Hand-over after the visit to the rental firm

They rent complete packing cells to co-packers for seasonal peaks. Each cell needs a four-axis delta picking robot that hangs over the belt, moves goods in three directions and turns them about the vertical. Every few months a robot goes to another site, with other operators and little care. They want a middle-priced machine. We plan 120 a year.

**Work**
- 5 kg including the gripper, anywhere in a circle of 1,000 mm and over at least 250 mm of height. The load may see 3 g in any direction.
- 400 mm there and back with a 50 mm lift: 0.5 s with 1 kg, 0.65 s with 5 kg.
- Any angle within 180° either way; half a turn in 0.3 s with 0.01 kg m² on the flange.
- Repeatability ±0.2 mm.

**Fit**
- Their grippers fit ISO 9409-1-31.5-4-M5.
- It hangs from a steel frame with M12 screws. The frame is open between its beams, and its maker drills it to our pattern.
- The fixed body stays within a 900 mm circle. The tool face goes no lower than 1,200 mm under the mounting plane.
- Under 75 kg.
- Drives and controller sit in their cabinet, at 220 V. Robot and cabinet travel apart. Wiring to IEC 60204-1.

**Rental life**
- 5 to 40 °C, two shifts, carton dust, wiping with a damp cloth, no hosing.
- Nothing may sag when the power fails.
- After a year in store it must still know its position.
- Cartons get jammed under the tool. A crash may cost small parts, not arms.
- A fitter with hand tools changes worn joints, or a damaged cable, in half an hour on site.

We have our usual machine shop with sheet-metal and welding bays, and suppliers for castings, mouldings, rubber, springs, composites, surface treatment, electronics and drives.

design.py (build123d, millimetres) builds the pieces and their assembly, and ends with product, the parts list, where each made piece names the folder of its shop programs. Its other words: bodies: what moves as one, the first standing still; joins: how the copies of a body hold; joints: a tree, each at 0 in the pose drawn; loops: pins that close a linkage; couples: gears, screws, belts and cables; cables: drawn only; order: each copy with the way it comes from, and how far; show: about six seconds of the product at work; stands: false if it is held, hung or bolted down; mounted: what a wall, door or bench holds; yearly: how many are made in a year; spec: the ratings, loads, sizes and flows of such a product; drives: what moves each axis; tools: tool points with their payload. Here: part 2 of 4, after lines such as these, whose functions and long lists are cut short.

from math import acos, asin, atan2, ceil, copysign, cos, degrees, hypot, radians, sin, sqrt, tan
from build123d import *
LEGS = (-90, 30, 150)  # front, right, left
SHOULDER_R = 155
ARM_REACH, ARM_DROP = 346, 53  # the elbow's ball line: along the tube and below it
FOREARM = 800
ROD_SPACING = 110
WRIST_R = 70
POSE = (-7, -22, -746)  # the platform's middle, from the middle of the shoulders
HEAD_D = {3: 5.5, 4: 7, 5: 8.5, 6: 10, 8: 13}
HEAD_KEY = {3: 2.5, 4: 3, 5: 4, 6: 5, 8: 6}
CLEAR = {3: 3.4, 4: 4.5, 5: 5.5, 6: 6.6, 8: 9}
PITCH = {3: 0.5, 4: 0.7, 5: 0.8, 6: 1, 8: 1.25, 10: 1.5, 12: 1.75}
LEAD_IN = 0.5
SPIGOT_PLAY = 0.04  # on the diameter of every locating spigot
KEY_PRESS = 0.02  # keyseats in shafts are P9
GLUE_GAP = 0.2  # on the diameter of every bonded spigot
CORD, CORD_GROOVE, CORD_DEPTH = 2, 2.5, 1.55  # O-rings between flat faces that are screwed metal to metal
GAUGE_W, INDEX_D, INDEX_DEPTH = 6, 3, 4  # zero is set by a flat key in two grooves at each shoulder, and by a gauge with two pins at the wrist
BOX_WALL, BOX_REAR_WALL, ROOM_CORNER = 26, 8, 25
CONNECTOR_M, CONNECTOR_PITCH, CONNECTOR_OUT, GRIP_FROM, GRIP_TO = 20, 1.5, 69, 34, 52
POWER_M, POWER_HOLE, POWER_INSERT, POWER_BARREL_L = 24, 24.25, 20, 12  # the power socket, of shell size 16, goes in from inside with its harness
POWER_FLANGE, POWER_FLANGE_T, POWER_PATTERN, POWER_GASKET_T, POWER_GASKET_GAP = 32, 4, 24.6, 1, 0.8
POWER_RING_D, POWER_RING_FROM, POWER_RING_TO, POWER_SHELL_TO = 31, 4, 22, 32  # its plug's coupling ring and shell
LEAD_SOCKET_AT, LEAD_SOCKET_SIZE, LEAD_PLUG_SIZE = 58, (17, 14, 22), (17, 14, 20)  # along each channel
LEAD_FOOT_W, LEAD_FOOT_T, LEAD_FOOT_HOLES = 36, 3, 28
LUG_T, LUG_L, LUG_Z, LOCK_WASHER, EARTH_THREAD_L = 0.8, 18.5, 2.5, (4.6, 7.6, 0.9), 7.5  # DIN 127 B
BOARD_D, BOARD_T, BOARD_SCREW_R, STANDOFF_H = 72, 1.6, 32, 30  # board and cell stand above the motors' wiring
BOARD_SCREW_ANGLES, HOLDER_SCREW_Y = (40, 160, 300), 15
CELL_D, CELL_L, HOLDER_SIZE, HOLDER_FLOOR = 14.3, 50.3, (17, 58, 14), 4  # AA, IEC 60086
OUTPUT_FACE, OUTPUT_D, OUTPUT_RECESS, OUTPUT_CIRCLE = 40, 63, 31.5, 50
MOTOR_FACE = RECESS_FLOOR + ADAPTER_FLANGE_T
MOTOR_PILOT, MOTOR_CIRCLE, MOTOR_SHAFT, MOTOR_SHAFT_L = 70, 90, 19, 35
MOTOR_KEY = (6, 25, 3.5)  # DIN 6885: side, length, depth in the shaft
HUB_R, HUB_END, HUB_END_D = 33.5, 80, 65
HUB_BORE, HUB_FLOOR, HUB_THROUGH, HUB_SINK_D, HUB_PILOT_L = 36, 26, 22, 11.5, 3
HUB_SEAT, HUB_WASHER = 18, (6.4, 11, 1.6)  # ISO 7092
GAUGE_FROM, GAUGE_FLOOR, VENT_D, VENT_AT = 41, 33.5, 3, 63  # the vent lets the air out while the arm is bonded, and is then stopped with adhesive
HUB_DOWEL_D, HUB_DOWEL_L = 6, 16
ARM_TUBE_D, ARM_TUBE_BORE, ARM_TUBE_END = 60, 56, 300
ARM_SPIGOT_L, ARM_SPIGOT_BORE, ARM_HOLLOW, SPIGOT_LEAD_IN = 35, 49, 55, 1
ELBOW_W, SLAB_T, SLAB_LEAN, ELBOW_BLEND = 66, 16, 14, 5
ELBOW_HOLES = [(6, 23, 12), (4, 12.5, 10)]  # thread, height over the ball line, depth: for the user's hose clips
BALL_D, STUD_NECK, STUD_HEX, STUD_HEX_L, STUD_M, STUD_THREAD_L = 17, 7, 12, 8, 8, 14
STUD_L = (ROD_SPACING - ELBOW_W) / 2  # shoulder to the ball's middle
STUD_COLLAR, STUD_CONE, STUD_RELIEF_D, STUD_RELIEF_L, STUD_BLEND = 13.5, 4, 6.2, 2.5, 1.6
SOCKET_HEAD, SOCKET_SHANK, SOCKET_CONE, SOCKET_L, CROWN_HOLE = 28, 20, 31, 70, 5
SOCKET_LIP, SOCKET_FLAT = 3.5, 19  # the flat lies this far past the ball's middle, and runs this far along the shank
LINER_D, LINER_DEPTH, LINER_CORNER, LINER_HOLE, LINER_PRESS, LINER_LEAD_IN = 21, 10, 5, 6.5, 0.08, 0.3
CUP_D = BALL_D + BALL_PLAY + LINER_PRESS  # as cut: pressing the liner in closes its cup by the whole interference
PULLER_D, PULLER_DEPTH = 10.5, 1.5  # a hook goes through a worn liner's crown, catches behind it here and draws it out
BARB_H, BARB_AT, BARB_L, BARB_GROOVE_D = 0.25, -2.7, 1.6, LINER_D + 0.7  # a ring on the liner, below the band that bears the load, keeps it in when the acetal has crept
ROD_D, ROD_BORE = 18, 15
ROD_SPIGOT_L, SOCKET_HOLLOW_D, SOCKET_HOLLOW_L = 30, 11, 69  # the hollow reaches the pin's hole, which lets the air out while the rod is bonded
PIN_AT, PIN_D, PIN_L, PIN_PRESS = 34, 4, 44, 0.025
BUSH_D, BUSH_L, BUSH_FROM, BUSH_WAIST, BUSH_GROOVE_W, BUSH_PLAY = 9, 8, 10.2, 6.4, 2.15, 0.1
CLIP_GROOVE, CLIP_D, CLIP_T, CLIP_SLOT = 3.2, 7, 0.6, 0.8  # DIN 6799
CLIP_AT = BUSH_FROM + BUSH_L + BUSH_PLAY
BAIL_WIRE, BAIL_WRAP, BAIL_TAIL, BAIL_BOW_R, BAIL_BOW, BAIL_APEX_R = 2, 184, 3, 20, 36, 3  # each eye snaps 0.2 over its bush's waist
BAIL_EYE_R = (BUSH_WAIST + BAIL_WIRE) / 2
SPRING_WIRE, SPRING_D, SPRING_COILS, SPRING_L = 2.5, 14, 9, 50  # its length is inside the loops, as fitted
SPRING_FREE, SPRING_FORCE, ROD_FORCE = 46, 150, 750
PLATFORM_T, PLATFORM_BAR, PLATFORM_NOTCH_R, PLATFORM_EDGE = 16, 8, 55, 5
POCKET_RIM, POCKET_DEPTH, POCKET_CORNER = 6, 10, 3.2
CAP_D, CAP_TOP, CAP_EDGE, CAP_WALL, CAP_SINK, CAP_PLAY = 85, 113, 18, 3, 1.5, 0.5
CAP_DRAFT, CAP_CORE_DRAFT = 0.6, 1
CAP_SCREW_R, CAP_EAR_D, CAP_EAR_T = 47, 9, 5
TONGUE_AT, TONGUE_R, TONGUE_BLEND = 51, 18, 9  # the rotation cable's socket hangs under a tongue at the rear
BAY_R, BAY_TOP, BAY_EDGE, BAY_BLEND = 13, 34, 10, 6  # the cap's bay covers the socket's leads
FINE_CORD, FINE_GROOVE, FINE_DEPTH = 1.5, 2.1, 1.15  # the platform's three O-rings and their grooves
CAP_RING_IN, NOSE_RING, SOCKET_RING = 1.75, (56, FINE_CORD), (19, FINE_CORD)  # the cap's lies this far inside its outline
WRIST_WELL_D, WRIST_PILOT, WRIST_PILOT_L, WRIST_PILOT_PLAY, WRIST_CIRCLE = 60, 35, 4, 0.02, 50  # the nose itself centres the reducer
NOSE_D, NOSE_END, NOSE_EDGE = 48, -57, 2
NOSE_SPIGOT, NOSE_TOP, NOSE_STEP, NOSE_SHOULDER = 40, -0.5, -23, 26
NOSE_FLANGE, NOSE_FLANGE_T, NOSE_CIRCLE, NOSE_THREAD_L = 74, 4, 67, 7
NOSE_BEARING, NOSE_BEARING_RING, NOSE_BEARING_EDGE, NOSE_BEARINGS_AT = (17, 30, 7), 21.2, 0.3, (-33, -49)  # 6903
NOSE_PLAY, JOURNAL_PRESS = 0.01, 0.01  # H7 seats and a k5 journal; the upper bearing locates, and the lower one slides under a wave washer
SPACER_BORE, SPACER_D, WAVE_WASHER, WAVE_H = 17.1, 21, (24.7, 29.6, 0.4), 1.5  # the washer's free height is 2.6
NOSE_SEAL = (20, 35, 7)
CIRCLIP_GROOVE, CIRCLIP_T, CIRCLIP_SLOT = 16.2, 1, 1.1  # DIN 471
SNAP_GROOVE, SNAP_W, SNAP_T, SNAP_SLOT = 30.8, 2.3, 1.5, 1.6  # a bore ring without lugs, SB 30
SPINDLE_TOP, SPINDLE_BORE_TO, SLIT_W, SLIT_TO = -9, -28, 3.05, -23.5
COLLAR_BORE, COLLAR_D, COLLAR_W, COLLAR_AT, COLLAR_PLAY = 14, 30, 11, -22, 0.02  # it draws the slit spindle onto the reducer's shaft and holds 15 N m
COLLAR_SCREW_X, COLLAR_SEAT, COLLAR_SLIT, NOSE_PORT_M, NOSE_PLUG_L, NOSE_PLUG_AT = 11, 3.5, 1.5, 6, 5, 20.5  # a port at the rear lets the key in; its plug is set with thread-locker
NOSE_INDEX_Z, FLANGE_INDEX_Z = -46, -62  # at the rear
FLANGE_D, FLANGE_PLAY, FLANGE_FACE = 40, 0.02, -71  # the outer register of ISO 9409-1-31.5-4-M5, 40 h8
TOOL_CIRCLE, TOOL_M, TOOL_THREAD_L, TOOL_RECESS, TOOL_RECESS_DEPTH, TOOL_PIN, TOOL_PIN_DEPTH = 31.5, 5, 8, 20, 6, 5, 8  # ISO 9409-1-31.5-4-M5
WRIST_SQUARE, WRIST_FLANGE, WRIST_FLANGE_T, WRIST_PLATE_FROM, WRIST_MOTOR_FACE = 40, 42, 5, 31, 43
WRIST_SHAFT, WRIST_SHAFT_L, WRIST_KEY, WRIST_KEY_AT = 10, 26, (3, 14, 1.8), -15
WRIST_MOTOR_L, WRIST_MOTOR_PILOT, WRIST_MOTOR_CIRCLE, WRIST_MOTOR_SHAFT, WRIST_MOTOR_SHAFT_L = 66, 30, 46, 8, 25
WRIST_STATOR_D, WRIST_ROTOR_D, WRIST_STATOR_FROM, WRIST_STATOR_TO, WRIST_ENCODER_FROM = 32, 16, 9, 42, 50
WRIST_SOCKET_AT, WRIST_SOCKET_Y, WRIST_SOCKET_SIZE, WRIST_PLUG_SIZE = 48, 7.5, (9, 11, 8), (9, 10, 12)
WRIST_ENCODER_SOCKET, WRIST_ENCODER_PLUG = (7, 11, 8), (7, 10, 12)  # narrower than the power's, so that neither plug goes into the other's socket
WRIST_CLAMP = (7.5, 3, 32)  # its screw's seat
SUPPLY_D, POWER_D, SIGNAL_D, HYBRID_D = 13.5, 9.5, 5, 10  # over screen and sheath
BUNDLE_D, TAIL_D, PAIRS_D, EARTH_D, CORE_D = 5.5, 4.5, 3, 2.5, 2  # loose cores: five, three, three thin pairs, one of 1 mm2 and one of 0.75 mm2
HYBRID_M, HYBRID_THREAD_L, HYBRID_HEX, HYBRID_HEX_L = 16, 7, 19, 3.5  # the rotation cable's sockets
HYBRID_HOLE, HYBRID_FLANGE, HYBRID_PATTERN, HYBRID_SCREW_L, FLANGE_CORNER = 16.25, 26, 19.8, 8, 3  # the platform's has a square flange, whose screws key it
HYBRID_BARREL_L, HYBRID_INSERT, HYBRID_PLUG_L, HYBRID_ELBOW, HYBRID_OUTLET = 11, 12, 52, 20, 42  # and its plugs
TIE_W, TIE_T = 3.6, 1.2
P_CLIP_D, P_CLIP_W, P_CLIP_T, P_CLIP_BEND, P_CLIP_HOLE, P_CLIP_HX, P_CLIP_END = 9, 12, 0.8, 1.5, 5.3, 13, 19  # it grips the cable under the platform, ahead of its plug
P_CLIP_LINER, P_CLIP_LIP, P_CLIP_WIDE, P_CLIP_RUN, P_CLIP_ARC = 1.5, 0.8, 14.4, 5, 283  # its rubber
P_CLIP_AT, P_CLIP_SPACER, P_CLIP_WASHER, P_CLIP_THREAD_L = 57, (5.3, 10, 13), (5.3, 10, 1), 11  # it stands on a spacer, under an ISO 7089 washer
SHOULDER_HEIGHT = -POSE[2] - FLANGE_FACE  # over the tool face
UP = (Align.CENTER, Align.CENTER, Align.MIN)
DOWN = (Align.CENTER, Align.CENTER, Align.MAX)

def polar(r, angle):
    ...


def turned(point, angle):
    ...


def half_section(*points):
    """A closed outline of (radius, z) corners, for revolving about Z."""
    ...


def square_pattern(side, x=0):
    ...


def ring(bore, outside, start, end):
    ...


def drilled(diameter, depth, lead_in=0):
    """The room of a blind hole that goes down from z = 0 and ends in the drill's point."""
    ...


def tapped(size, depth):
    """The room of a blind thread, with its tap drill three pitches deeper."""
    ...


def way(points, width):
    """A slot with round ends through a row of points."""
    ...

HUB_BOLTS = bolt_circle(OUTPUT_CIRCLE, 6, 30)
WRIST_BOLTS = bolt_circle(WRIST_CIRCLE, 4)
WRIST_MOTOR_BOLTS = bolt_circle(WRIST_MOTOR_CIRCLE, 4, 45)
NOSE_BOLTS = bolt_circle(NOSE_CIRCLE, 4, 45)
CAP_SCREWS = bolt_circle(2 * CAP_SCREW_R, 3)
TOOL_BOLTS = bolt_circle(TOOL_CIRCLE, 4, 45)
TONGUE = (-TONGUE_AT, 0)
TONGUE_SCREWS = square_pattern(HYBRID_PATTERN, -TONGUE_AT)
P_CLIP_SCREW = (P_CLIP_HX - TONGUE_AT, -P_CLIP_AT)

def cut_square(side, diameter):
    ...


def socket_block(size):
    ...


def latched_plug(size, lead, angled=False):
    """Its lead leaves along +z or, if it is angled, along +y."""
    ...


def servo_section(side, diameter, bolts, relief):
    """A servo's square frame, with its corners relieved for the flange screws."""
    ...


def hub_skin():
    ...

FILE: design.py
def arm_spigot():
    """The end that is bonded into the arm's tube, from z = 0, before it is hollowed."""
    r = (ARM_TUBE_BORE - GLUE_GAP) / 2
    with BuildPart() as spigot:
        revolve(half_section((0, 0), (r, 0), (r, ARM_SPIGOT_L - SPIGOT_LEAD_IN), (r - SPIGOT_LEAD_IN, ARM_SPIGOT_L), (0, ARM_SPIGOT_L)), Axis.Z)
    return spigot.part


HUB_AXIS = Plane(origin=(0, 0, 0), x_dir=(-1, 0, 0), z_dir=(0, 1, 0)).location


def make_shoulder_hub():
    pilot, top = (OUTPUT_RECESS - SPIGOT_PLAY) / 2, OUTPUT_FACE + HUB_PILOT_L
    with BuildPart() as hub:
        add(hub_skin())
        with Locations(Plane.YZ.offset(HUB_END)):
            add(arm_spigot())
            with Locations((0, 0, ARM_SPIGOT_L)):
                Cylinder(ARM_SPIGOT_BORE / 2, ARM_HOLLOW, align=DOWN, mode=Mode.SUBTRACT)
        with Locations(HUB_AXIS):
            with Locations((0, 0, OUTPUT_FACE)):
                Box(4 * HUB_END, 4 * HUB_R, 10, align=UP, mode=Mode.SUBTRACT)  # the face that lies on the reducer
                with Locations((OUTPUT_CIRCLE / 2, 0)):
                    add(drilled(HUB_DOWEL_D, HUB_DOWEL_L / 2 + 3, LEAD_IN), mode=Mode.SUBTRACT)
            add(revolve(half_section((0, OUTPUT_FACE), (pilot, OUTPUT_FACE), (pilot, top - LEAD_IN), (pilot - LEAD_IN, top), (0, top)), Axis.Z, mode=Mode.PRIVATE))
            with Locations((0, 0, HUB_FLOOR)):
                Cylinder(HUB_BORE / 2, HUB_END, align=DOWN, mode=Mode.SUBTRACT)
                Cylinder(HUB_THROUGH / 2, HUB_END, align=UP, mode=Mode.SUBTRACT)
            with Locations(*[(x, y, HUB_SEAT) for x, y in HUB_BOLTS]):
                Cylinder(HUB_SINK_D / 2, HUB_END, align=DOWN, mode=Mode.SUBTRACT)
                Cylinder(CLEAR[6] / 2, HUB_END, align=UP, mode=Mode.SUBTRACT)
            with Locations((-VENT_AT, 0)):
                Cylinder(VENT_D / 2, OUTPUT_FACE, align=UP, mode=Mode.SUBTRACT)
        with BuildSketch(Plane(HUB_AXIS).offset(GAUGE_FLOOR)):  # the gauge's groove, which runs out toward the tube
            add(way([(-GAUGE_FROM, 0), (-HUB_END, 0)], GAUGE_W))
        extrude(amount=OUTPUT_FACE, mode=Mode.SUBTRACT)
    return hub.part


def make_arm_tube():
    return ring(ARM_TUBE_BORE, ARM_TUBE_D, HUB_END, ARM_TUBE_END)


def on_slab(forward, up):
    """(x, z) of a place on the elbow's leaning slab: square to it and along it, from the ball line."""
    x, z = turned((forward, up), SLAB_LEAN)
    return ARM_REACH + x, z - ARM_DROP


def slab_face(forward):
    x, z = on_slab(forward, 0)
    return Plane(origin=(x, 0, z), z_dir=(cos(radians(SLAB_LEAN)), 0, sin(radians(SLAB_LEAN))))


def elbow_collar():
    """The collar, with the blend under it that runs into the slab's back."""
    with BuildPart() as collar:
        with BuildSketch(Plane.YZ.offset(ARM_TUBE_END)):
            Circle(ELBOW_W / 2)
        extrude(amount=2 * ARM_DROP)
        with BuildSketch(slab_face(-SLAB_T / 2)):
            Circle(3 * ARM_DROP)
        extrude(amount=3 * ARM_DROP)
        fillet(collar.edges().filter_by(GeomType.ELLIPSE), ELBOW_BLEND)
        with BuildSketch(Plane.YZ.offset(ARM_TUBE_END)):
            Circle(ELBOW_W / 2)
            Rectangle(ELBOW_W, ARM_DROP - SLAB_T / 2, align=(Align.CENTER, Align.MAX))
        extrude(amount=2 * ARM_DROP, mode=Mode.INTERSECT)
    return collar.part


def make_elbow_block():
    r, t, long = ELBOW_W / 2, SLAB_T / 2, 2 * ARM_DROP
    with BuildPart() as block:
        with BuildSketch(Plane.XZ):  # from the side: the slab with its round foot
            with BuildLine():
                Polyline(on_slab(t, 0), on_slab(t, long), on_slab(-t, long), on_slab(-t, 0))
                ThreePointArc(on_slab(-t, 0), on_slab(0, -t), on_slab(t, 0))
            make_face()
        extrude(amount=r, both=True)
        with Locations((ARM_REACH, 0, 0)):
            Box(long, long, long, align=UP, mode=Mode.SUBTRACT)
        add(elbow_collar())
        split(bisect_by=slab_face(t), keep=Keep.BOTTOM)
        with Locations(Pos(ARM_TUBE_END, 0, 0) * Rot(0, -90, 0)):
            add(arm_spigot())
            with Locations((0, 0, ARM_SPIGOT_L)):
                Cylinder(ARM_SPIGOT_BORE / 2, ARM_HOLLOW, align=DOWN, mode=Mode.SUBTRACT)
        with Locations(*[Pos(ARM_REACH, side * r, -ARM_DROP) * Rot(-90 * side, 0, 0) for side in (1, -1)]):
            add(tapped(STUD_M, STUD_THREAD_L + 2), mode=Mode.SUBTRACT)
        for size, up, depth in ELBOW_HOLES:
            x, z = on_slab(0, up)
            with Locations(Pos(x, r, z) * Rot(-90, 0, 0)):
                add(tapped(size, depth), mode=Mode.SUBTRACT)
    return block.part


def stud_profile():
    """(radius, z) from the thread's end to the foot of the ball; the shoulder is z = 0."""
    r, relief, collar, neck = STUD_M / 2, STUD_RELIEF_D / 2, STUD_COLLAR / 2, STUD_NECK / 2
    return [(0, -STUD_THREAD_L), (r - 1, -STUD_THREAD_L), (r, 1 - STUD_THREAD_L), (r, -STUD_RELIEF_L), (relief, -STUD_RELIEF_L), (relief, 0), (collar, 0),
            (collar, STUD_HEX_L), (neck, STUD_HEX_L + STUD_CONE), (neck, STUD_L - sqrt((BALL_D / 2) ** 2 - neck**2))]


def stud_section():
    with BuildSketch() as section:
        with BuildLine():
            Polyline(*stud_profile())
            ThreePointArc(stud_profile()[-1], (BALL_D / 2, STUD_L), (0, STUD_L + BALL_D / 2))
            Line((0, STUD_L + BALL_D / 2), stud_profile()[0])
        make_face()
        fillet(section.vertices().filter_by(lambda corner: abs(corner.X - STUD_NECK / 2) < 0.01), STUD_BLEND)
    return section.sketch


def make_ball_stud():
    with BuildPart() as stud:
        with BuildSketch(Plane.XZ):
            add(stud_section())
        revolve(axis=Axis.Z)
        with BuildSketch():
            Circle(STUD_COLLAR)
            RegularPolygon(STUD_HEX / 2, 6, major_radius=False, mode=Mode.SUBTRACT)
        extrude(amount=STUD_HEX_L + STUD_CONE, mode=Mode.SUBTRACT)
    return stud.part


# ---------------------------------------------------------------- forearm

def socket_tangent():
    """(radius, z) where the socket's cone leaves its round head."""
    r, reach = SOCKET_HEAD / 2, hypot(SOCKET_SHANK / 2, SOCKET_CONE)
    return polar(r, degrees(atan2(SOCKET_CONE, SOCKET_SHANK / 2) - acos(r / reach)))


def liner_body(diameter):
    """The liner's outside, about the ball's middle and open toward +z."""
    with BuildPart() as body:
        with Locations((0, 0, SOCKET_LIP)):
            Cylinder(diameter / 2, SOCKET_LIP + LINER_DEPTH, align=DOWN)
        fillet(body.edges().sort_by(Axis.Z)[0], LINER_CORNER)
    return body.part


def make_socket_end():
    """The ball's middle is the origin, the rod runs along +z, and the cup opens toward +y."""
    head, shank, spigot, end = SOCKET_HEAD / 2, SOCKET_SHANK / 2, (ROD_BORE - GLUE_GAP) / 2, SOCKET_L + ROD_SPIGOT_L
    with BuildPart() as socket:
        with BuildSketch(Plane.XZ):
            with BuildLine():
                ThreePointArc((0, -head), polar(head, -45), socket_tangent())
                Polyline(socket_tangent(), (shank, SOCKET_CONE), (shank, SOCKET_L), (spigot, SOCKET_L), (spigot, end - LEAD_IN), (spigot - LEAD_IN, end), (0, end), (0, -head))
            make_face()
        revolve(axis=Axis.Z)
        with BuildSketch(Plane.YZ):  # the flat and its ramp
            Polygon((SOCKET_LIP, -SOCKET_HEAD), (SOCKET_LIP + head, -SOCKET_HEAD), (SOCKET_LIP + head, SOCKET_FLAT + head), (SOCKET_LIP, SOCKET_FLAT), align=None)
        extrude(amount=SOCKET_HEAD, both=True, mode=Mode.SUBTRACT)
        add(liner_body(LINER_D), rotation=(-90, 0, 0), mode=Mode.SUBTRACT)
        add(ring(LINER_HOLE, BARB_GROOVE_D, BARB_AT - BARB_L, BARB_AT), rotation=(-90, 0, 0), mode=Mode.SUBTRACT)
        Cylinder(PULLER_D / 2, LINER_DEPTH + PULLER_DEPTH, rotation=(-90, 0, 0), align=DOWN, mode=Mode.SUBTRACT)
        Cylinder(CROWN_HOLE / 2, SOCKET_HEAD, rotation=(-90, 0, 0), align=DOWN, mode=Mode.SUBTRACT)  # water and wear dust leave here
        with Locations((0, SOCKET_LIP, 0)):
            Cone(LINER_D / 2 - LEAD_IN, LINER_D / 2 + LEAD_IN, 2 * LEAD_IN, rotation=(-90, 0, 0), align=DOWN, mode=Mode.SUBTRACT)
        with Locations((0, 0, end)):
            add(drilled(SOCKET_HOLLOW_D, SOCKET_HOLLOW_L), mode=Mode.SUBTRACT)
        with Locations((0, 0, PIN_AT)):
            Cylinder(PIN_D / 2, SOCKET_HEAD, rotation=(0, 90, 0), mode=Mode.SUBTRACT)
    return socket.part


def liner_barb():
    """(radius, z) of the liner's ring, from its steep side to the end of its lead-in."""
    seat = (LINER_D + LINER_PRESS) / 2
    return [(seat, BARB_AT), (seat + BARB_H, BARB_AT - BARB_H), (seat + BARB_H, BARB_AT - 2 * BARB_H), (seat, BARB_AT - BARB_L)]


def make_socket_liner():
    r = CUP_D / 2
    with BuildPart() as liner:
        add(liner_body(LINER_D + LINER_PRESS))
        revolve(half_section(*liner_barb()), Axis.Z)
        with BuildSketch(Plane.XZ):
            with BuildLine():
                foot = (LINER_HOLE / 2, -sqrt(r**2 - (LINER_HOLE / 2) ** 2))
                RadiusArc(foot, (r, 0), -r)
                Polyline((r, 0), (r, SOCKET_LIP - LINER_LEAD_IN), (r + LINER_LEAD_IN, SOCKET_LIP), (0, SOCKET_LIP), (0, -LINER_DEPTH), (foot[0], -LINER_DEPTH), foot)
            make_face()
        revolve(axis=Axis.Z, mode=Mode.SUBTRACT)
    return liner.part


def make_forearm_tube():
    return ring(ROD_BORE, ROD_D, SOCKET_L, FOREARM - SOCKET_L)


def pin_profile():
    """(radius, z) of one half of the bail pin: a seat that is pressed in, a journal and a groove."""
    seat, journal, groove, end = (PIN_D + PIN_PRESS) / 2, (PIN_D - BUSH_PLAY) / 2, CLIP_GROOVE / 2, PIN_L / 2
    return [(seat, SOCKET_SHANK / 2 - 1), (journal, SOCKET_SHANK / 2), (journal, CLIP_AT), (groove, CLIP_AT), (groove, CLIP_AT + CLIP_SLOT), (journal, CLIP_AT + CLIP_SLOT),
            (journal, end - LEAD_IN), (journal - LEAD_IN, end), (0, end)]


def make_bail_pin():
    with BuildPart() as pin:
        revolve(half_section(*[(r, -z) for r, z in reversed(pin_profile())], *pin_profile()), Axis.Z)
    return pin.part


def make_bail_bush():
    with BuildPart() as bush:
        add(ring(PIN_D, BUSH_D, 0, BUSH_L))
        add(ring(BUSH_WAIST, BUSH_D, (BUSH_L - BUSH_GROOVE_W) / 2, (BUSH_L + BUSH_GROOVE_W) / 2), mode=Mode.SUBTRACT)
    return bush.part


BAIL_HALF = BUSH_FROM + BUSH_L / 2
BAIL_REACH = (ROD_SPACING - SPRING_L + BAIL_WIRE) / 2  # from the pin to the middle of the wire at the apex
BAIL_TILT = degrees(acos(sqrt(1 - (BAIL_EYE_R / BAIL_REACH) ** 2)))  # the legs leave the eyes toward the spring's axis


def bail_moves():
    """The wire from one eye to the other: ("feed", length), ("turn", degrees) or ("bend", degrees, radius)."""
    across, along = polar(1, 90 - BAIL_BOW)
    slant = (BAIL_HALF - BAIL_BOW_R * (1 - along) - BAIL_APEX_R * along) / across
    straight = sqrt(BAIL_REACH**2 - BAIL_EYE_R**2) - BAIL_BOW_R * across - slant * along - BAIL_APEX_R * (1 - across)
    leg = [("feed", BAIL_TAIL), ("bend", BAIL_WRAP, BAIL_EYE_R), ("feed", straight), ("turn", 90), ("bend", BAIL_BOW, BAIL_BOW_R), ("feed", slant)]
    back = [("turn", 90) if move[0] == "turn" else move for move in reversed(leg)]
    return leg + [("bend", 180 - 2 * BAIL_BOW, BAIL_APEX_R)] + back[:2] + [("turn", -90)] + back[3:]


def bail_start():
    """Where the wire starts, where it heads, and the side that it first bends to."""
    outward = Vector(0, *polar(1, 90 - BAIL_TILT + BAIL_WRAP))
    heading = outward.cross(Vector(1, 0, 0))
    return Vector(BAIL_HALF, 0, 0) + outward * BAIL_EYE_R - heading * BAIL_TAIL, heading, -outward


def make_spring_bail():
    """The pin lies along x, and the apex points to +y."""
    at, heading, toward = bail_start()
    with BuildPart() as bail:
        with BuildLine() as wire:
            for kind, amount, *radius in bail_moves():
                if kind == "feed":
                    at = Line(at, at + heading * amount) @ 1
                elif kind == "turn":
                    toward = toward.rotate(Axis((0, 0, 0), heading), amount)
                else:
                    centre, axis = at + toward * radius[0], Axis((0, 0, 0), heading.cross(toward))
                    at = ThreePointArc(*[centre + (at - centre).rotate(axis, amount * k / 2) for k in range(3)]) @ 1
                    heading, toward = heading.rotate(axis, amount), toward.rotate(axis, amount)
        with BuildSketch(Plane(origin=bail_start()[0], z_dir=bail_start()[1])):
            Circle(BAIL_WIRE / 2)
        sweep(path=wire.wire())
    return bail.part


def make_extension_spring():
    """Along y about its middle, as stretched; both loops stand upright."""
    r = (SPRING_D - SPRING_WIRE) / 2
    eye = (SPRING_L + SPRING_WIRE) / 2 - r
    body, steps, lengths = (SPRING_COILS * SPRING_WIRE + SPRING_L - SPRING_FREE) / 2, 6 * SPRING_COILS, 2 * SPRING_COILS + 6
    coils = [(x, body * k / steps, z) for k in range(steps - 1) for z, x in [polar(r, 180 + 30 * (k - steps))]]
    neck = [(0.45 * r, body, -0.9 * r), (0.08 * r, body + 2, -r), (0, body + 5, -r)]
    half = coils + neck + [(0, eye + y, z) for angle in range(-90, 91, 18) for y, z in [polar(r, angle)]]
    with BuildPart() as spring:
        with BuildLine():
            wire = Spline(*[(-x, -y, z) for x, y, z in reversed(half[1:])], *half)
        with BuildSketch(Plane(origin=wire @ 0, z_dir=wire % 0)):
            Circle(SPRING_WIRE / 2)
        sweep(path=Wire([wire.trim(k / lengths, (k + 1) / lengths) for k in range(lengths)]))
    return spring.part


# ---------------------------------------------------------------- platform

def platform_outline():
    end, half = WRIST_R + PLATFORM_BAR, ELBOW_W / 2
    with BuildSketch() as outline:
        with PolarLocations(0, 3):
            Rectangle(end, 2 * half, align=(Align.MIN, Align.CENTER))
        with Locations(TONGUE):
            Circle(TONGUE_R)
        fillet([outline.vertices().sort_by_distance((-TONGUE_AT, side * TONGUE_R, 0))[0] for side in (1, -1)], TONGUE_BLEND)
        fillet(outline.vertices().filter_by(lambda corner: corner.X > 0 and hypot(corner.X, corner.Y) < end), PLATFORM_NOTCH_R)
    return outline.sketch


def cap_outline(inset):
    """The cap's foot, round with a bay at the rear."""
    with BuildSketch() as outline:
        Circle(CAP_D / 2 - inset)
        add(way([(0, 0), TONGUE], 2 * (BAY_R - inset)))
        fillet(outline.vertices().filter_by(lambda corner: -TONGUE_AT + 1 < corner.X < 0), BAY_BLEND + inset)
    return outline.sketch


def platform_pocket():
    with BuildSketch() as pocket:
        Rectangle(WRIST_R - PLATFORM_BAR + 1, ELBOW_W - 2 * POCKET_RIM, align=(Align.MIN, Align.CENTER))
        Circle(CAP_D / 2 + 2.5, mode=Mode.SUBTRACT)
        with Locations(CAP_SCREWS[0]):
            Circle(CAP_EAR_D / 2 + 0.5, mode=Mode.SUBTRACT)
        fillet(pocket.vertices(), POCKET_CORNER)
    return pocket.sketch


def make_platform():
    top, seat = PLATFORM_T / 2, PLATFORM_T / 2 - CAP_SINK
    with BuildPart() as platform:
        extrude(platform_outline(), top, both=True)
        fillet(platform.edges().filter_by(GeomType.LINE).filter_by(lambda edge: abs(edge.length - ELBOW_W) < 0.01), PLATFORM_EDGE)
        with BuildSketch(Plane.XY.offset(top)):
            with PolarLocations(0, 3):
                add(platform_pocket())
        extrude(amount=-POCKET_DEPTH, mode=Mode.SUBTRACT)
        with BuildSketch(Plane.XY.offset(top)):
            add(cap_outline(-CAP_PLAY / 2))
        extrude(amount=-CAP_SINK, mode=Mode.SUBTRACT)
        with BuildSketch(Plane.XY.offset(seat)):
            add(cap_outline(CAP_RING_IN - FINE_GROOVE / 2))
            add(cap_outline(CAP_RING_IN + FINE_GROOVE / 2), mode=Mode.SUBTRACT)
        extrude(amount=-FINE_DEPTH, mode=Mode.SUBTRACT)
        pilot, well, hole = NOSE_SPIGOT / 2, WRIST_WELL_D / 2, HYBRID_HOLE / 2
        revolve(half_section((0, -top), (pilot + LEAD_IN, -top), (pilot, LEAD_IN - top), (pilot, -LEAD_IN), (pilot + LEAD_IN, 0), (well, 0), (well, seat), (0, seat)), Axis.Z, mode=Mode.SUBTRACT)
        add(ring(sum(NOSE_RING) - FINE_GROOVE, sum(NOSE_RING) + FINE_GROOVE, -top, FINE_DEPTH - top), mode=Mode.SUBTRACT)
        with Locations(TONGUE):  # the socket's hole, which passes the servo's plugs
            add(revolve(half_section((0, -top), (hole + LEAD_IN, -top), (hole, LEAD_IN - top), (hole, seat - LEAD_IN), (hole + LEAD_IN, seat), (0, seat)), Axis.Z, mode=Mode.PRIVATE),
                mode=Mode.SUBTRACT)
        with Locations(*[(x, y, -top) for x, y in TONGUE_SCREWS]):
            add(tapped(3, HYBRID_SCREW_L), rotation=(180, 0, 0), mode=Mode.SUBTRACT)
        with Locations((*P_CLIP_SCREW, -top)):
            add(tapped(5, P_CLIP_THREAD_L), rotation=(180, 0, 0), mode=Mode.SUBTRACT)
        with Locations(*WRIST_BOLTS):
            Cylinder(1.5, PLATFORM_T, mode=Mode.SUBTRACT)
        with Locations(*[(x, y, -top) for x, y in NOSE_BOLTS]):  # blind, since they lie outside the O-ring
            add(tapped(3, NOSE_THREAD_L), rotation=(180, 0, 0), mode=Mode.SUBTRACT)
        with Locations(*[(x, y, top) for x, y in CAP_SCREWS]):
            add(tapped(3, 8), mode=Mode.SUBTRACT)
        with PolarLocations(WRIST_R, 3):
            with Locations(*[Pos(0, side * ELBOW_W / 2, 0) * Rot(-90 * side, 0, 0) for side in (1, -1)]):
                add(tapped(STUD_M, STUD_THREAD_L + 2), mode=Mode.SUBTRACT)
    return platform.part


CAP_FOOT = PLATFORM_T / 2 - CAP_SINK


def cap_body(inset):
    """The cap's outside or, set in by its wall, the room in it."""
    foot, draft = Plane.XY.offset(PLATFORM_T / 2), CAP_CORE_DRAFT if inset else CAP_DRAFT
    with BuildPart() as bay:
        with BuildSketch(foot):
            add(way([(0, 0), TONGUE], 2 * (BAY_R - inset)))
        extrude(amount=BAY_TOP - inset - PLATFORM_T / 2, taper=CAP_CORE_DRAFT)
        fillet(bay.faces().sort_by(Axis.Z)[-1].edges(), BAY_EDGE - inset)
    with BuildPart() as body:
        r, top = CAP_D / 2 - inset, CAP_TOP - inset
        revolve(half_section((0, PLATFORM_T / 2), (r, PLATFORM_T / 2), (r - (top - PLATFORM_T / 2) * tan(radians(draft)), top), (0, top)), Axis.Z)
        fillet(body.edges().filter_by(GeomType.CIRCLE).sort_by(Axis.Z)[-1], CAP_EDGE - inset)
        add(bay.part)
        fillet(body.edges(Select.NEW), BAY_BLEND + inset)
        extrude(body.faces().sort_by(Axis.Z)[0], CAP_SINK)
    return body.part


def make_rotation_cap():
    with BuildPart() as cap:
        add(cap_body(0))
        with BuildSketch(Plane.XY.offset(PLATFORM_T / 2)):
            with PolarLocations(CAP_SCREW_R - CAP_EAR_D / 2, 3):
                SlotCenterToCenter(CAP_EAR_D, CAP_EAR_D)
        extrude(amount=CAP_EAR_T, taper=CAP_CORE_DRAFT)
        with Locations(*[(x, y, PLATFORM_T / 2) for x, y in CAP_SCREWS]):
            Cylinder(CLEAR[3] / 2, CAP_EAR_T, align=UP, mode=Mode.SUBTRACT)
        add(cap_body(CAP_WALL), mode=Mode.SUBTRACT)
    return cap.part


def nose_outside():
    """(radius, z) from the top down."""
    under, spigot, c = -PLATFORM_T / 2, (NOSE_SPIGOT - SPIGOT_PLAY) / 2, LEAD_IN
    return [(spigot - c, NOSE_TOP), (spigot, NOSE_TOP - c), (spigot, under), (NOSE_FLANGE / 2, under), (NOSE_FLANGE / 2, under - NOSE_FLANGE_T),
            (NOSE_D / 2, under - NOSE_FLANGE_T), (NOSE_D / 2, NOSE_END + 3 * NOSE_EDGE), (NOSE_D / 2 - NOSE_EDGE, NOSE_END)]


def nose_inside():
    """(radius, z) from the bottom up: seal, lower bearing and wave washer, shoulder, upper bearing, the reducer's pilot."""
    race, seal, pilot, c = (NOSE_BEARING[1] + NOSE_PLAY) / 2, NOSE_SEAL[1] / 2, WRIST_PILOT / 2, LEAD_IN
    seal_to, washer_to, upper = NOSE_END + NOSE_SEAL[2] + c, SPACER_AT + WAVE_H, NOSE_BEARINGS_AT[0]
    return [(seal + c, NOSE_END), (seal, NOSE_END + c), (seal, seal_to), (race + c, seal_to), (race, seal_to + c), (race, washer_to), (NOSE_SHOULDER / 2, washer_to),
            (NOSE_SHOULDER / 2, upper), (race, upper), (race, NOSE_STEP - c), (race + c, NOSE_STEP), (pilot, NOSE_STEP), (pilot, NOSE_TOP - c), (pilot + c, NOSE_TOP)]


SPACER_AT, CIRCLIP_AT = NOSE_BEARINGS_AT[1] + NOSE_BEARING[2], NOSE_BEARINGS_AT[0] + NOSE_BEARING[2]
COLLAR_PLACE = Pos(0, 0, COLLAR_AT + COLLAR_W / 2) * Rot(0, 0, 90)  # its screw faces the rear
COLLAR_SCREW_AXIS = Pos(COLLAR_SCREW_X, 0, 0) * Rot(-90, 0, 0)
NOSE_PORT = COLLAR_PLACE * COLLAR_SCREW_AXIS

def make_output_nose():
    with BuildPart() as nose:
        revolve(half_section(*nose_outside(), *nose_inside()), Axis.Z)
        add(ring(NOSE_SHOULDER, SNAP_GROOVE, CIRCLIP_AT, CIRCLIP_AT + SNAP_SLOT), mode=Mode.SUBTRACT)
        with Locations(*[(x, y, -PLATFORM_T / 2) for x, y in NOSE_BOLTS]):
            Cylinder(CLEAR[3] / 2, NOSE_FLANGE_T, align=DOWN, mode=Mode.SUBTRACT)
        with Locations(NOSE_PORT):
            Cylinder(NOSE_PORT_M / 2, NOSE_D / 2, align=UP, mode=Mode.SUBTRACT)
        with Locations((-NOSE_D / 2, 0, NOSE_INDEX_Z)):
            add(drilled(INDEX_D, INDEX_DEPTH), rotation=(0, -90, 0), mode=Mode.SUBTRACT)
    return nose.part


def make_bearing_spacer():
    return ring(SPACER_BORE, SPACER_D, 0, NOSE_BEARINGS_AT[0] - SPACER_AT)


def flange_outside():
    """(radius, z) from the top down: the collar's seat, journal, seal land, flange."""
    hub, journal, land, rim, c = (COLLAR_BORE - COLLAR_PLAY) / 2, (NOSE_BEARING[0] + JOURNAL_PRESS) / 2, NOSE_SEAL[0] / 2, (FLANGE_D - FLANGE_PLAY) / 2, LEAD_IN
    return [(hub - c, SPINDLE_TOP), (hub, SPINDLE_TOP - c), (hub, COLLAR_AT), (journal - c, COLLAR_AT), (journal, COLLAR_AT - 2 * c), (journal, NOSE_BEARINGS_AT[1]),
            (land - c, NOSE_BEARINGS_AT[1]), (land, NOSE_BEARINGS_AT[1] - 3 * c), (land, NOSE_END - 1), (rim, NOSE_END - 1), (rim, FLANGE_FACE + c), (rim - c, FLANGE_FACE)]


def make_tool_flange():
    recess, floor, clip_top, c = TOOL_RECESS / 2, FLANGE_FACE + TOOL_RECESS_DEPTH, CIRCLIP_AT + CIRCLIP_T, LEAD_IN
    with BuildPart() as flange:
        revolve(half_section((0, SPINDLE_TOP), *flange_outside(), (recess + c, FLANGE_FACE), (recess, FLANGE_FACE + c), (recess, floor), (0, floor)), Axis.Z)
        add(ring(CIRCLIP_GROOVE, FLANGE_D, clip_top - CIRCLIP_SLOT, clip_top), mode=Mode.SUBTRACT)
        with Locations((0, 0, SPINDLE_TOP)):
            add(drilled(WRIST_SHAFT, SPINDLE_TOP - SPINDLE_BORE_TO, c), mode=Mode.SUBTRACT)
            Box(SLIT_W, FLANGE_D, SPINDLE_TOP - SLIT_TO, align=DOWN, mode=Mode.SUBTRACT)  # the shaft's key stands in the slit
        with Locations(Pos(0, 0, FLANGE_FACE) * Rot(180, 0, 0)):
            with Locations(*TOOL_BOLTS):
                add(tapped(TOOL_M, TOOL_THREAD_L), mode=Mode.SUBTRACT)
            with Locations((TOOL_CIRCLE / 2, 0)):
                add(drilled(TOOL_PIN, TOOL_PIN_DEPTH), mode=Mode.SUBTRACT)
        with Locations((-FLANGE_D / 2, 0, FLANGE_INDEX_Z)):
            add(drilled(INDEX_D, INDEX_DEPTH), rotation=(0, -90, 0), mode=Mode.SUBTRACT)
    return flange.part


# The bought rotation drive, in its main parts
def make_wrist_reducer_case():
    with BuildPart() as case:
        with BuildSketch():
            add(cut_square(WRIST_FLANGE, WRIST_WELL_D - 3), rotation=45)
            with Locations(*WRIST_BOLTS):
                Circle(CLEAR[3] / 2, mode=Mode.SUBTRACT)
        extrude(amount=WRIST_FLANGE_T)
        Cylinder((WRIST_PILOT - WRIST_PILOT_PLAY) / 2, WRIST_PILOT_L, align=DOWN)
        Cylinder(WRIST_SQUARE / 2 - 0.5, WRIST_PLATE_FROM, align=UP)
        with BuildSketch(Plane.XY.offset(WRIST_PLATE_FROM)):
            add(cut_square(WRIST_SQUARE, WRIST_MOTOR_CIRCLE + 8))
            with Locations(*WRIST_MOTOR_BOLTS):
                Circle(2, mode=Mode.SUBTRACT)
        extrude(amount=WRIST_MOTOR_FACE - WRIST_PLATE_FROM)
        revolve(half_section((0, -WRIST_PILOT_L), (6.05, -WRIST_PILOT_L), (6.05, 4), (15, 4), (15, 15), (8.05, 15), (8.05, 21), (WRIST_MOTOR_PILOT / 2, 21),
                             (WRIST_MOTOR_PILOT / 2, WRIST_MOTOR_FACE), (0, WRIST_MOTOR_FACE)), Axis.Z, mode=Mode.SUBTRACT)
        with Locations(WRIST_CLAMP_PLACE):  # the key reaches the clamp here
            Cylinder(3, WRIST_SQUARE, align=UP, mode=Mode.SUBTRACT)
    return case.part


def make_wrist_reducer_output():
    r = (WRIST_SHAFT - 0.02) / 2
    with BuildPart() as carrier:
        revolve(half_section((0, -WRIST_SHAFT_L), (r - LEAD_IN, -WRIST_SHAFT_L), (r, LEAD_IN - WRIST_SHAFT_L), (r, -4), (6, -4), (6, 4.1), (14.5, 4.1), (14.5, 14),
                             (2.5, 14), (2.5, 6), (0, 6)), Axis.Z)
        with Locations(WRIST_KEY_PLACE):
            add(parallel_key(WRIST_KEY[0] - KEY_PRESS, WRIST_KEY[1]), mode=Mode.SUBTRACT)
    return carrier.part


def make_wrist_reducer_input():
    shaft, floor, end = WRIST_MOTOR_SHAFT / 2, WRIST_MOTOR_FACE - WRIST_MOTOR_SHAFT_L - 1, WRIST_MOTOR_FACE - 4
    with BuildPart() as hub:
        revolve(half_section((0, 6.5), (2, 6.5), (2, 14.5), (8, 14.5), (8, 21.1), (12, 21.1), (12, end), (shaft, end), (shaft, floor), (0, floor)), Axis.Z)
        with Locations((0, 0, end)):
            Box(WRIST_SQUARE, 1, 12, align=(Align.MIN, Align.CENTER, Align.MAX), mode=Mode.SUBTRACT)  # the slit of its clamp
        with Locations(WRIST_CLAMP_PLACE):
            Cylinder(2.9, WRIST_SQUARE, align=UP, mode=Mode.SUBTRACT)
            Cylinder(CLEAR[3] / 2, WRIST_CLAMP[1], align=DOWN, mode=Mode.SUBTRACT)
            Cylinder(1.5, WRIST_SQUARE, align=DOWN, mode=Mode.SUBTRACT)
    return hub.part


WRIST_SOCKET_PLACES = [Pos(-(WRIST_SQUARE + WRIST_SOCKET_SIZE[1]) / 2, side * WRIST_SOCKET_Y, WRIST_SOCKET_AT) * Rot(180, 0, 90) for side in (1, -1)]  # power, encoder


def make_wrist_servo_frame():
    journal, room = WRIST_MOTOR_SHAFT / 2 + 0.05, WRIST_STATOR_D / 2
    with BuildPart() as frame:
        extrude(cut_square(WRIST_SQUARE, WRIST_MOTOR_CIRCLE + 8), WRIST_FLANGE_T)
        extrude(servo_section(WRIST_SQUARE, WRIST_MOTOR_CIRCLE + 8, WRIST_MOTOR_BOLTS, 4), WRIST_MOTOR_L)
        Cylinder((WRIST_MOTOR_PILOT - SPIGOT_PLAY) / 2, 2.5, align=DOWN)
        revolve(half_section((0, -2.5), (journal, -2.5), (journal, WRIST_STATOR_FROM - 2), (room, WRIST_STATOR_FROM - 2), (room, WRIST_STATOR_TO + 2), (journal, WRIST_STATOR_TO + 2),
                             (journal, WRIST_ENCODER_FROM), (room, WRIST_ENCODER_FROM), (room, WRIST_MOTOR_L - 2), (0, WRIST_MOTOR_L - 2)), Axis.Z, mode=Mode.SUBTRACT)
        with Locations(*WRIST_MOTOR_BOLTS):
            Cylinder(CLEAR[4] / 2, WRIST_FLANGE_T, align=UP, mode=Mode.SUBTRACT)
        for place, size in zip(WRIST_SOCKET_PLACES, (WRIST_SOCKET_SIZE, WRIST_ENCODER_SOCKET)):
            with Locations(place):
                add(socket_block(size))
    return frame.part


def make_wrist_servo_stator():
    return ring(WRIST_ROTOR_D + 1, WRIST_STATOR_D, WRIST_STATOR_FROM, WRIST_STATOR_TO)


def make_wrist_servo_rotor():
    shaft, disc = WRIST_MOTOR_SHAFT / 2, WRIST_ENCODER_FROM + 3
    with BuildPart() as rotor:
        revolve(half_section((0, -WRIST_MOTOR_SHAFT_L), (shaft, -WRIST_MOTOR_SHAFT_L), (shaft, WRIST_STATOR_FROM - 1.9), (WRIST_ROTOR_D / 2, WRIST_STATOR_FROM - 1.9),
                             (WRIST_ROTOR_D / 2, WRIST_STATOR_TO + 1.9), (shaft, WRIST_STATOR_TO + 1.9), (shaft, disc), (11, disc), (11, disc + 1), (0, disc + 1)), Axis.Z)
    return rotor.part


def make_wrist_servo_encoder():
    with BuildPart() as encoder:
        add(ring(WRIST_STATOR_D - 6, WRIST_STATOR_D, WRIST_ENCODER_FROM, WRIST_ENCODER_FROM + 7))
        with Locations((0, 0, WRIST_ENCODER_FROM + 7)):
            Cylinder(WRIST_STATOR_D / 2, BOARD_T, align=UP)
    return encoder.part


def make_wrist_servo_plug():
    return latched_plug(WRIST_PLUG_SIZE, TAIL_D)


def make_wrist_encoder_plug():
    return latched_plug(WRIST_ENCODER_PLUG, PAIRS_D)


# ---------------------------------------------------------------- standard parts

def cap_screw(size, length):
    """ISO 4762."""
    with BuildPart() as screw:
        Cylinder(HEAD_D[size] / 2, size, align=UP)
        Cylinder(size / 2, length, align=DOWN)
        chamfer([screw.edges().filter_by(GeomType.CIRCLE).sort_by(Axis.Z)[k] for k in (0, -1)], min(size / 10, 0.6))
        with BuildSketch(Plane.XY.offset(size)):
            RegularPolygon(HEAD_KEY[size] / 2, 6, major_radius=False)
        extrude(amount=-0.55 * size, mode=Mode.SUBTRACT)
    return screw.part


def dowel(diameter, length):
    """ISO 2338."""
    with BuildPart() as pin:
        Cylinder(diameter / 2, length, align=UP)
        chamfer(pin.edges().filter_by(GeomType.CIRCLE), diameter / 10)
    return pin.part


def parallel_key(side, length):
    """DIN 6885 A, standing on z = 0 and long in x."""
    with BuildPart() as key:
        with BuildSketch():
            SlotOverall(length, side)
        extrude(amount=side)
    return key.part


MOTOR_KEY_PLACE = Pos(MOTOR_KEY[2] - MOTOR_SHAFT / 2, 0, -MOTOR_SHAFT_L + 3 + MOTOR_KEY[1] / 2) * Rot(0, -90, 0)
WRIST_CLAMP_PLACE = Pos(*WRIST_CLAMP) * Rot(-90, 0, 0)
WRIST_KEY_PLACE = Rot(0, 0, 90) * Pos(WRIST_SHAFT / 2 - WRIST_KEY[2], 0, WRIST_KEY_AT) * Rot(0, 90, 0)


def o_ring(bore, cord):
    with BuildPart() as seal:
        Torus((bore + cord) / 2, cord / 2)
    return seal.part


def laid_o_ring(line, cord=CORD, depth=CORD_DEPTH):
    """An O-ring as it lies in its groove, along a sketch's outline."""
    path = Pos(0, 0, -depth / 2) * line.face().outer_wire()
    with BuildPart() as seal:
        with BuildSketch(Plane(origin=path @ 0, z_dir=path % 0)):
            Circle(cord / 2)
        sweep(path=path)
    return seal.part


def headless_screw(size, length):
    """ISO 4026, or a DIN 906 plug, whose taper thread is drawn plain."""
    with BuildPart() as plug:
        Cylinder(size / 2, length, align=DOWN)
        chamfer(plug.edges().filter_by(GeomType.CIRCLE), 0.6)
        with BuildSketch():
            RegularPolygon(size / 4, 6, major_radius=False)
        extrude(amount=-length / 2, mode=Mode.SUBTRACT)
    return plug.part


def make_clamp_collar():
    with BuildPart() as collar:
        add(ring(COLLAR_BORE, COLLAR_D, -COLLAR_W / 2, COLLAR_W / 2))
        Box(COLLAR_D, COLLAR_SLIT, COLLAR_W, align=(Align.MIN, Align.CENTER, Align.CENTER), mode=Mode.SUBTRACT)
        with Locations(COLLAR_SCREW_AXIS * Pos(0, 0, COLLAR_SEAT)):
            Cylinder(HEAD_D[4] / 2 + 0.2, COLLAR_D, align=UP, mode=Mode.SUBTRACT)
            Cylinder(CLEAR[4] / 2, COLLAR_SEAT, align=DOWN, mode=Mode.SUBTRACT)
            Cylinder(2, COLLAR_D, align=DOWN, mode=Mode.SUBTRACT)
    return collar.part


def make_wave_washer():
    """With three waves, at its working height."""
    bore, outside, thick = WAVE_WASHER
    wave = (WAVE_H - thick) / 2
    rims = [Edge.make_spline([(*polar(d / 2, angle), wave + wave * cos(radians(3 * angle))) for angle in range(0, 360, 10)], periodic=True) for d in (bore, outside)]
    with BuildPart() as washer:
        extrude(Face.make_surface_from_curves(*rims), amount=thick, dir=(0, 0, 1))
    return washer.part


def make_snap_ring():
    with BuildPart() as clip:
        add(ring(SNAP_GROOVE - 2 * SNAP_W, SNAP_GROOVE, 0, SNAP_T))
        Box(2 * SNAP_W, SNAP_GROOVE, SNAP_T, align=(Align.CENTER, Align.MAX, Align.MIN), mode=Mode.SUBTRACT)
    return clip.part


def make_lock_washer():
    """DIN 127 B, pressed flat."""
    bore, outside, thick = LOCK_WASHER
    with BuildPart() as washer:
        add(ring(bore, outside, 0, thick))
        with Locations(Pos(outside / 2, 0, thick / 2) * Rot(30, 0, 0)):
            Box(outside / 2, 0.3, 4 * thick, mode=Mode.SUBTRACT)
    return washer.part


def make_nose_bearing_outer_ring():
    with BuildPart() as race:
        add(ring(NOSE_BEARING_RING + 0.1, NOSE_BEARING[1], 0, NOSE_BEARING[2]))
        chamfer(race.edges().filter_by(GeomType.CIRCLE).group_by(SortBy.RADIUS)[-1], NOSE_BEARING_EDGE)
    return race.part


def make_nose_bearing_inner_ring():
    with BuildPart() as race:
        add(ring(NOSE_BEARING[0], NOSE_BEARING_RING, 0, NOSE_BEARING[2]))
        chamfer(race.edges().filter_by(GeomType.CIRCLE).group_by(SortBy.RADIUS)[0], NOSE_BEARING_EDGE)
    return race.part


def make_e_clip():
    with BuildPart() as clip:
        with BuildSketch():
            Circle(CLIP_D / 2)
            Circle(CLIP_GROOVE / 2, mode=Mode.SUBTRACT)
            Rectangle(CLIP_D, 0.85 * CLIP_GROOVE, align=(Align.MIN, Align.CENTER), mode=Mode.SUBTRACT)
        extrude(amount=CLIP_T)
    return clip.part


def make_circlip():
    with BuildPart() as clip:
        with BuildSketch():
            Circle(CIRCLIP_GROOVE / 2 + 2.3)
            with Locations((0, -CIRCLIP_GROOVE / 2 - 1)):
                RectangleRounded(10, 4.6, 1.5)
            Circle(CIRCLIP_GROOVE / 2, mode=Mode.SUBTRACT)
            Rectangle(3.3, CIRCLIP_GROOVE, align=(Align.CENTER, Align.MAX), mode=Mode.SUBTRACT)
        extrude(amount=CIRCLIP_T)
    return clip.part


def keyed_insert(diameter, length):
    """The nose of a round plug; its flat keys it."""
    with BuildPart() as insert:
        with BuildSketch():
            Circle(diameter / 2)
            with Locations((0, 1)):
                Rectangle(2 * diameter, diameter, mode=Mode.INTERSECT)
        extrude(amount=length)
    return insert.part


def square_flange(side, pattern, hole):
    with BuildSketch() as flange:
        RectangleRounded(side, side, FLANGE_CORNER)
        with Locations(*square_pattern(pattern)):
            Circle(hole / 2, mode=Mode.SUBTRACT)
    return flange.sketch


def make_hybrid_socket():
    """The wall's outer face is z = 0; its crimped contacts latch in from -z."""
    with BuildPart() as socket:
        add(ring(0, HYBRID_M, -HYBRID_THREAD_L, HYBRID_BARREL_L))
        with BuildSketch():
            RegularPolygon(HYBRID_HEX / 2, 6, major_radius=False)
        extrude(amount=HYBRID_HEX_L)
        add(keyed_insert(HYBRID_INSERT, HYBRID_BARREL_L), mode=Mode.SUBTRACT)
    return socket.part


def make_platform_socket():
    """The platform's underside is z = 0; an O-ring lies in its flange."""
    with BuildPart() as socket:
        add(ring(0, HYBRID_M, -HYBRID_THREAD_L, HYBRID_BARREL_L))
        extrude(square_flange(HYBRID_FLANGE, HYBRID_PATTERN, CLEAR[3]), HYBRID_HEX_L)
        add(ring(sum(SOCKET_RING) - FINE_GROOVE, sum(SOCKET_RING) + FINE_GROOVE, 0, FINE_DEPTH), mode=Mode.SUBTRACT)
        add(keyed_insert(HYBRID_INSERT, HYBRID_BARREL_L), mode=Mode.SUBTRACT)
    return socket.part


def hybrid_plug(length):
    """Its coupling ring screws onto the socket's barrel."""
    with BuildPart() as plug:
        add(ring(0, HYBRID_HEX, HYBRID_HEX_L + LEAD_IN, length))
        chamfer(plug.edges().sort_by(Axis.Z)[-1], 2)
        Cylinder(HYBRID_M / 2, HYBRID_BARREL_L, align=UP, mode=Mode.SUBTRACT)
        add(keyed_insert(HYBRID_INSERT, HYBRID_BARREL_L))
    return plug.part


def make_hybrid_plug():
    return hybrid_plug(HYBRID_PLUG_L)


def make_angled_hybrid_plug():
    """Its cable leaves along -x."""
    with BuildPart() as plug:
        add(hybrid_plug(HYBRID_ELBOW + HYBRID_HEX / 2 + 1))
        with Locations((0, 0, HYBRID_ELBOW)):
            Cylinder(HYBRID_M / 2, HYBRID_OUTLET, rotation=(0, -90, 0), align=UP)
    return plug.part


P_CLIP_Z = P_CLIP_D / 2 + P_CLIP_LINER + P_CLIP_T  # the cable's axis, over the face that the clip lies on
P_CLIP_LEGS = 2 * P_CLIP_T + 0.2


def make_p_clip_band():
    """The cable runs along y, and the legs point to +x."""
    r, bend, upper = P_CLIP_Z - P_CLIP_T / 2, P_CLIP_BEND + P_CLIP_T / 2, P_CLIP_LEGS - P_CLIP_T / 2
    fall = degrees(asin((P_CLIP_Z - upper - bend) / (r + bend)))
    knee = polar(r + bend, fall)[0]
    with BuildPart() as band:
        with BuildLine(Plane.XZ) as path:
            Line((P_CLIP_END, P_CLIP_T / 2), (0, P_CLIP_T / 2))
            CenterArc((0, P_CLIP_Z), r, -90, -270 - fall)
            CenterArc((knee, upper + bend), bend, 180 - fall, 90 + fall)
            Line((knee, upper), (P_CLIP_END, upper))
        with BuildSketch(Plane(origin=(P_CLIP_END, 0, P_CLIP_T / 2), x_dir=(0, 1, 0), z_dir=(-1, 0, 0))):
            Rectangle(P_CLIP_W, P_CLIP_T)
        sweep(path=path.line)
        with Locations((P_CLIP_HX, 0)):
            Cylinder(P_CLIP_HOLE / 2, P_CLIP_W, mode=Mode.SUBTRACT)
        fillet(band.edges().filter_by(Axis.Z).group_by(Axis.X)[-1], 0.4 * P_CLIP_W)
    return band.part


def make_p_clip_liner():
    with BuildPart() as liner:
        with BuildSketch(Plane.YZ) as channel:  # its lips grip the band's edges
            with Locations((0, -P_CLIP_LIP)):
                Rectangle(P_CLIP_WIDE, P_CLIP_LIP + P_CLIP_T + P_CLIP_LINER, align=(Align.CENTER, Align.MIN))
            with Locations((0, P_CLIP_T / 2)):
                Rectangle(P_CLIP_W + 0.1, P_CLIP_T + 0.1, mode=Mode.SUBTRACT)
            Rectangle(P_CLIP_W - 4, P_CLIP_LIP, align=(Align.CENTER, Align.MAX), mode=Mode.SUBTRACT)
        extrude(amount=P_CLIP_RUN)
        revolve(channel.sketch, Axis((0, 0, P_CLIP_Z), (0, 1, 0)), P_CLIP_ARC)
        split(bisect_by=Plane.XY)
    return liner.part


def make_lead_socket():
    """It lies on its foot, toward -y."""
    with BuildPart() as socket:
        add(socket_block(LEAD_SOCKET_SIZE))
        with BuildSketch(Plane.XZ.offset(LEAD_SOCKET_SIZE[1] / 2)):
            with Locations((0, -LEAD_SOCKET_SIZE[2] / 2)):
                Rectangle(LEAD_FOOT_W, LEAD_SOCKET_SIZE[2])
                with GridLocations(LEAD_FOOT_HOLES, 0, 2, 1):
                    Circle(CLEAR[3] / 2, mode=Mode.SUBTRACT)
        extrude(amount=LEAD_FOOT_T)
    return socket.part


def make_lead_plug():
    return latched_plug(LEAD_PLUG_SIZE, POWER_D)


POWER_SEAT = -BOX_REAR_WALL - POWER_GASKET_GAP


def make_power_socket():
    """The wall's outer face is z = 0; its flange lies inside the box, and its crimped contacts latch in from -z."""
    with BuildPart() as socket:
        with BuildSketch(Plane.XY.offset(POWER_SEAT)):
            add(square_flange(POWER_FLANGE, POWER_PATTERN, 3))
        extrude(amount=-POWER_FLANGE_T)
        add(ring(0, POWER_M, POWER_SEAT, POWER_BARREL_L))
        add(keyed_insert(POWER_INSERT, POWER_BARREL_L), mode=Mode.SUBTRACT)
    return socket.part


def make_power_gasket():
    with BuildPart() as gasket:
        with BuildSketch():
            add(square_flange(POWER_FLANGE, POWER_PATTERN, CLEAR[3]))
            Circle(POWER_HOLE / 2, mode=Mode.SUBTRACT)
        extrude(amount=POWER_GASKET_T / 2, both=True)
    return gasket.part


def plug_tail(bore):
    """(radius, z) of the cable grip of the box's two plugs."""
    r = CONNECTOR_M / 2
    return [(r, GRIP_FROM), (r - 0.7, GRIP_FROM), (r - 0.7, GRIP_TO), (r, GRIP_TO), (r, CONNECTOR_OUT - 1), (r - 1, CONNECTOR_OUT), (bore / 2, CONNECTOR_OUT), (bore / 2, GRIP_TO), (0, GRIP_TO)]


def make_power_cable_plug():
    """Its coupling ring screws onto the socket's barrel; its tail grips the cable and its screen."""
    shell, nut = POWER_M / 2, POWER_RING_D / 2
    with BuildPart() as plug:
        revolve(half_section((0, POWER_BARREL_L), (shell, POWER_BARREL_L), (shell, POWER_RING_FROM), (nut, POWER_RING_FROM), (nut, POWER_RING_TO - 1), (nut - 1, POWER_RING_TO),
                             (shell, POWER_RING_TO), (shell, POWER_SHELL_TO), *plug_tail(SUPPLY_D)), Axis.Z)
        add(keyed_insert(POWER_INSERT, POWER_BARREL_L))
    return plug.part


def make_panel_socket():
    """The wall's outer face is z = 0; it comes with its lead at -z, whose plug passes the tapped hole."""
    r = CONNECTOR_M / 2
    with BuildPart() as socket:
        revolve(half_section((0, -12), (r - 1, -12), (r, -11), (r, 8), (7, 8), (7, -4), (0, -4)), Axis.Z)
        with BuildSketch():
            RegularPolygon(12, 6, major_radius=False)
            Circle(r - 1, mode=Mode.SUBTRACT)
        extrude(amount=4)
    return socket.part


def make_cable_plug():
    with BuildPart() as plug:
        revolve(half_section((0, -4), (7, -4), (7, 8), (CONNECTOR_M / 2, 8), *plug_tail(12)), Axis.Z)
    return plug.part


def make_standoff():
    flats, stud, undercut = 5.5, 6, 1.5 * PITCH[3]
    with BuildPart() as standoff:
        Cylinder(0.59 * flats, STANDOFF_H, align=UP)
        chamfer(standoff.edges().filter_by(GeomType.CIRCLE), 0.08 * flats)  # turned ends, which cut the hexagon's corners
        with BuildSketch():
            RegularPolygon(flats / 2, 6, major_radius=False, rotation=30)
        extrude(amount=STANDOFF_H, mode=Mode.INTERSECT)
        with Locations((0, 0, STANDOFF_H)):
            Cylinder(1.5, stud, align=DOWN, mode=Mode.SUBTRACT)
        Cylinder(1.5 - 0.65 * PITCH[3], undercut, align=DOWN)
        with Locations((0, 0, -undercut)):
            Cylinder(1.5, stud - undercut, align=DOWN)
        chamfer(standoff.edges().group_by(Axis.Z)[0], 0.6 * PITCH[3])
    return standoff.part


CELL_Z = HOLDER_FLOOR + 3.5 + CELL_D / 2


def make_cell_holder():
    with BuildPart() as holder:
        Box(HOLDER_SIZE[0], HOLDER_SIZE[1], CELL_Z + 2.5, align=UP)
        with Locations((0, 0, CELL_Z)):
            Cylinder(CELL_D / 2, CELL_L, rotation=(90, 0, 0), mode=Mode.SUBTRACT)
        with Locations(*[(0, side * HOLDER_SCREW_Y, HOLDER_FLOOR) for side in (1, -1)]):
            Cylinder(3.2, CELL_D, align=UP, mode=Mode.SUBTRACT)
            Cylinder(CLEAR[3] / 2, HOLDER_FLOOR, align=DOWN, mode=Mode.SUBTRACT)
    return holder.part


def make_backup_cell():
    with BuildPart() as cell:
        Cylinder(CELL_D / 2, CELL_L - 1.2, align=UP)
        Cylinder(2.55, CELL_L, align=UP)
    return cell.part


def make_earth_terminal():
    with BuildPart() as terminal:
        with BuildSketch():
            Circle(4.25)
            Rectangle(18, 4, align=(Align.MIN, Align.CENTER))
            Circle(2.15, mode=Mode.SUBTRACT)
        extrude(amount=LUG_T)
        with Locations((LUG_L, 0, LUG_Z)):
            Cylinder(2.4, 10.5, rotation=(0, 90, 0), align=DOWN)
    return terminal.part


def cable_tie(tube):
    """Drawn round a tube on z and the cable that lies beside it at +x."""
    with BuildPart() as tie:
        with BuildSketch():
            for grow, mode in ((TIE_T, Mode.ADD), (0, Mode.SUBTRACT)):
                big, small, apart = tube / 2 + grow, HYBRID_D / 2 + grow, (tube + HYBRID_D) / 2 + 0.2
                angle = degrees(acos((big - small) / apart))
                (x0, y0), (x1, y1) = polar(big, angle), polar(small, angle)
                with BuildLine():
                    ThreePointArc((x0, y0), (-big, 0), (x0, -y0))
                    Line((x0, -y0), (apart + x1, -y1))
                    ThreePointArc((apart + x1, -y1), (apart + small, 0), (apart + x1, y1))
                    Line((apart + x1, y1), (x0, y0))
                make_face(mode=mode)
        extrude(amount=TIE_W / 2, both=True)
        with Locations((tube / 2 + HYBRID_D + TIE_T / 2, 0)):
            Box(4, 5, TIE_W + 2, align=(Align.MIN, Align.CENTER, Align.CENTER))
    return tie.part


# ---------------------------------------------------------------- places

def point(place, x=0, y=0, z=0):
    return (place * Pos(x, y, z)).position


def pointing(place, x, y, z):
    return (point(place, x, y, z) - place.position).normalized()


def arm_angle(leg, platform=POSE):
    """How far the tube hangs below level with the platform at a place."""
    u, v = turned(platform[:2], -leg)
    u += WRIST_R - SHOULDER_R
    arm, reach = hypot(ARM_REACH, ARM_DROP), hypot(u, platform[2])
    return degrees(atan2(-platform[2], u) - acos((arm**2 + reach**2 + v**2 - FOREARM**2) / (2 * arm * reach)) - atan2(ARM_DROP, ARM_REACH))


def facing(origin, along, inward):
    """z along a rod, and y as near to inward as it can be."""
    return Plane(origin=origin, z_dir=along, x_dir=inward.cross(along)).location


LEG = [Pos(0, 0, SHOULDER_HEIGHT) * Rot(0, 0, leg) for leg in LEGS]
DRIVE = [leg * Pos(SHOULDER_R, 0, 0) * HUB_AXIS for leg in LEG]
MOTOR = [drive * Pos(0, 0, MOTOR_FACE) for drive in DRIVE]
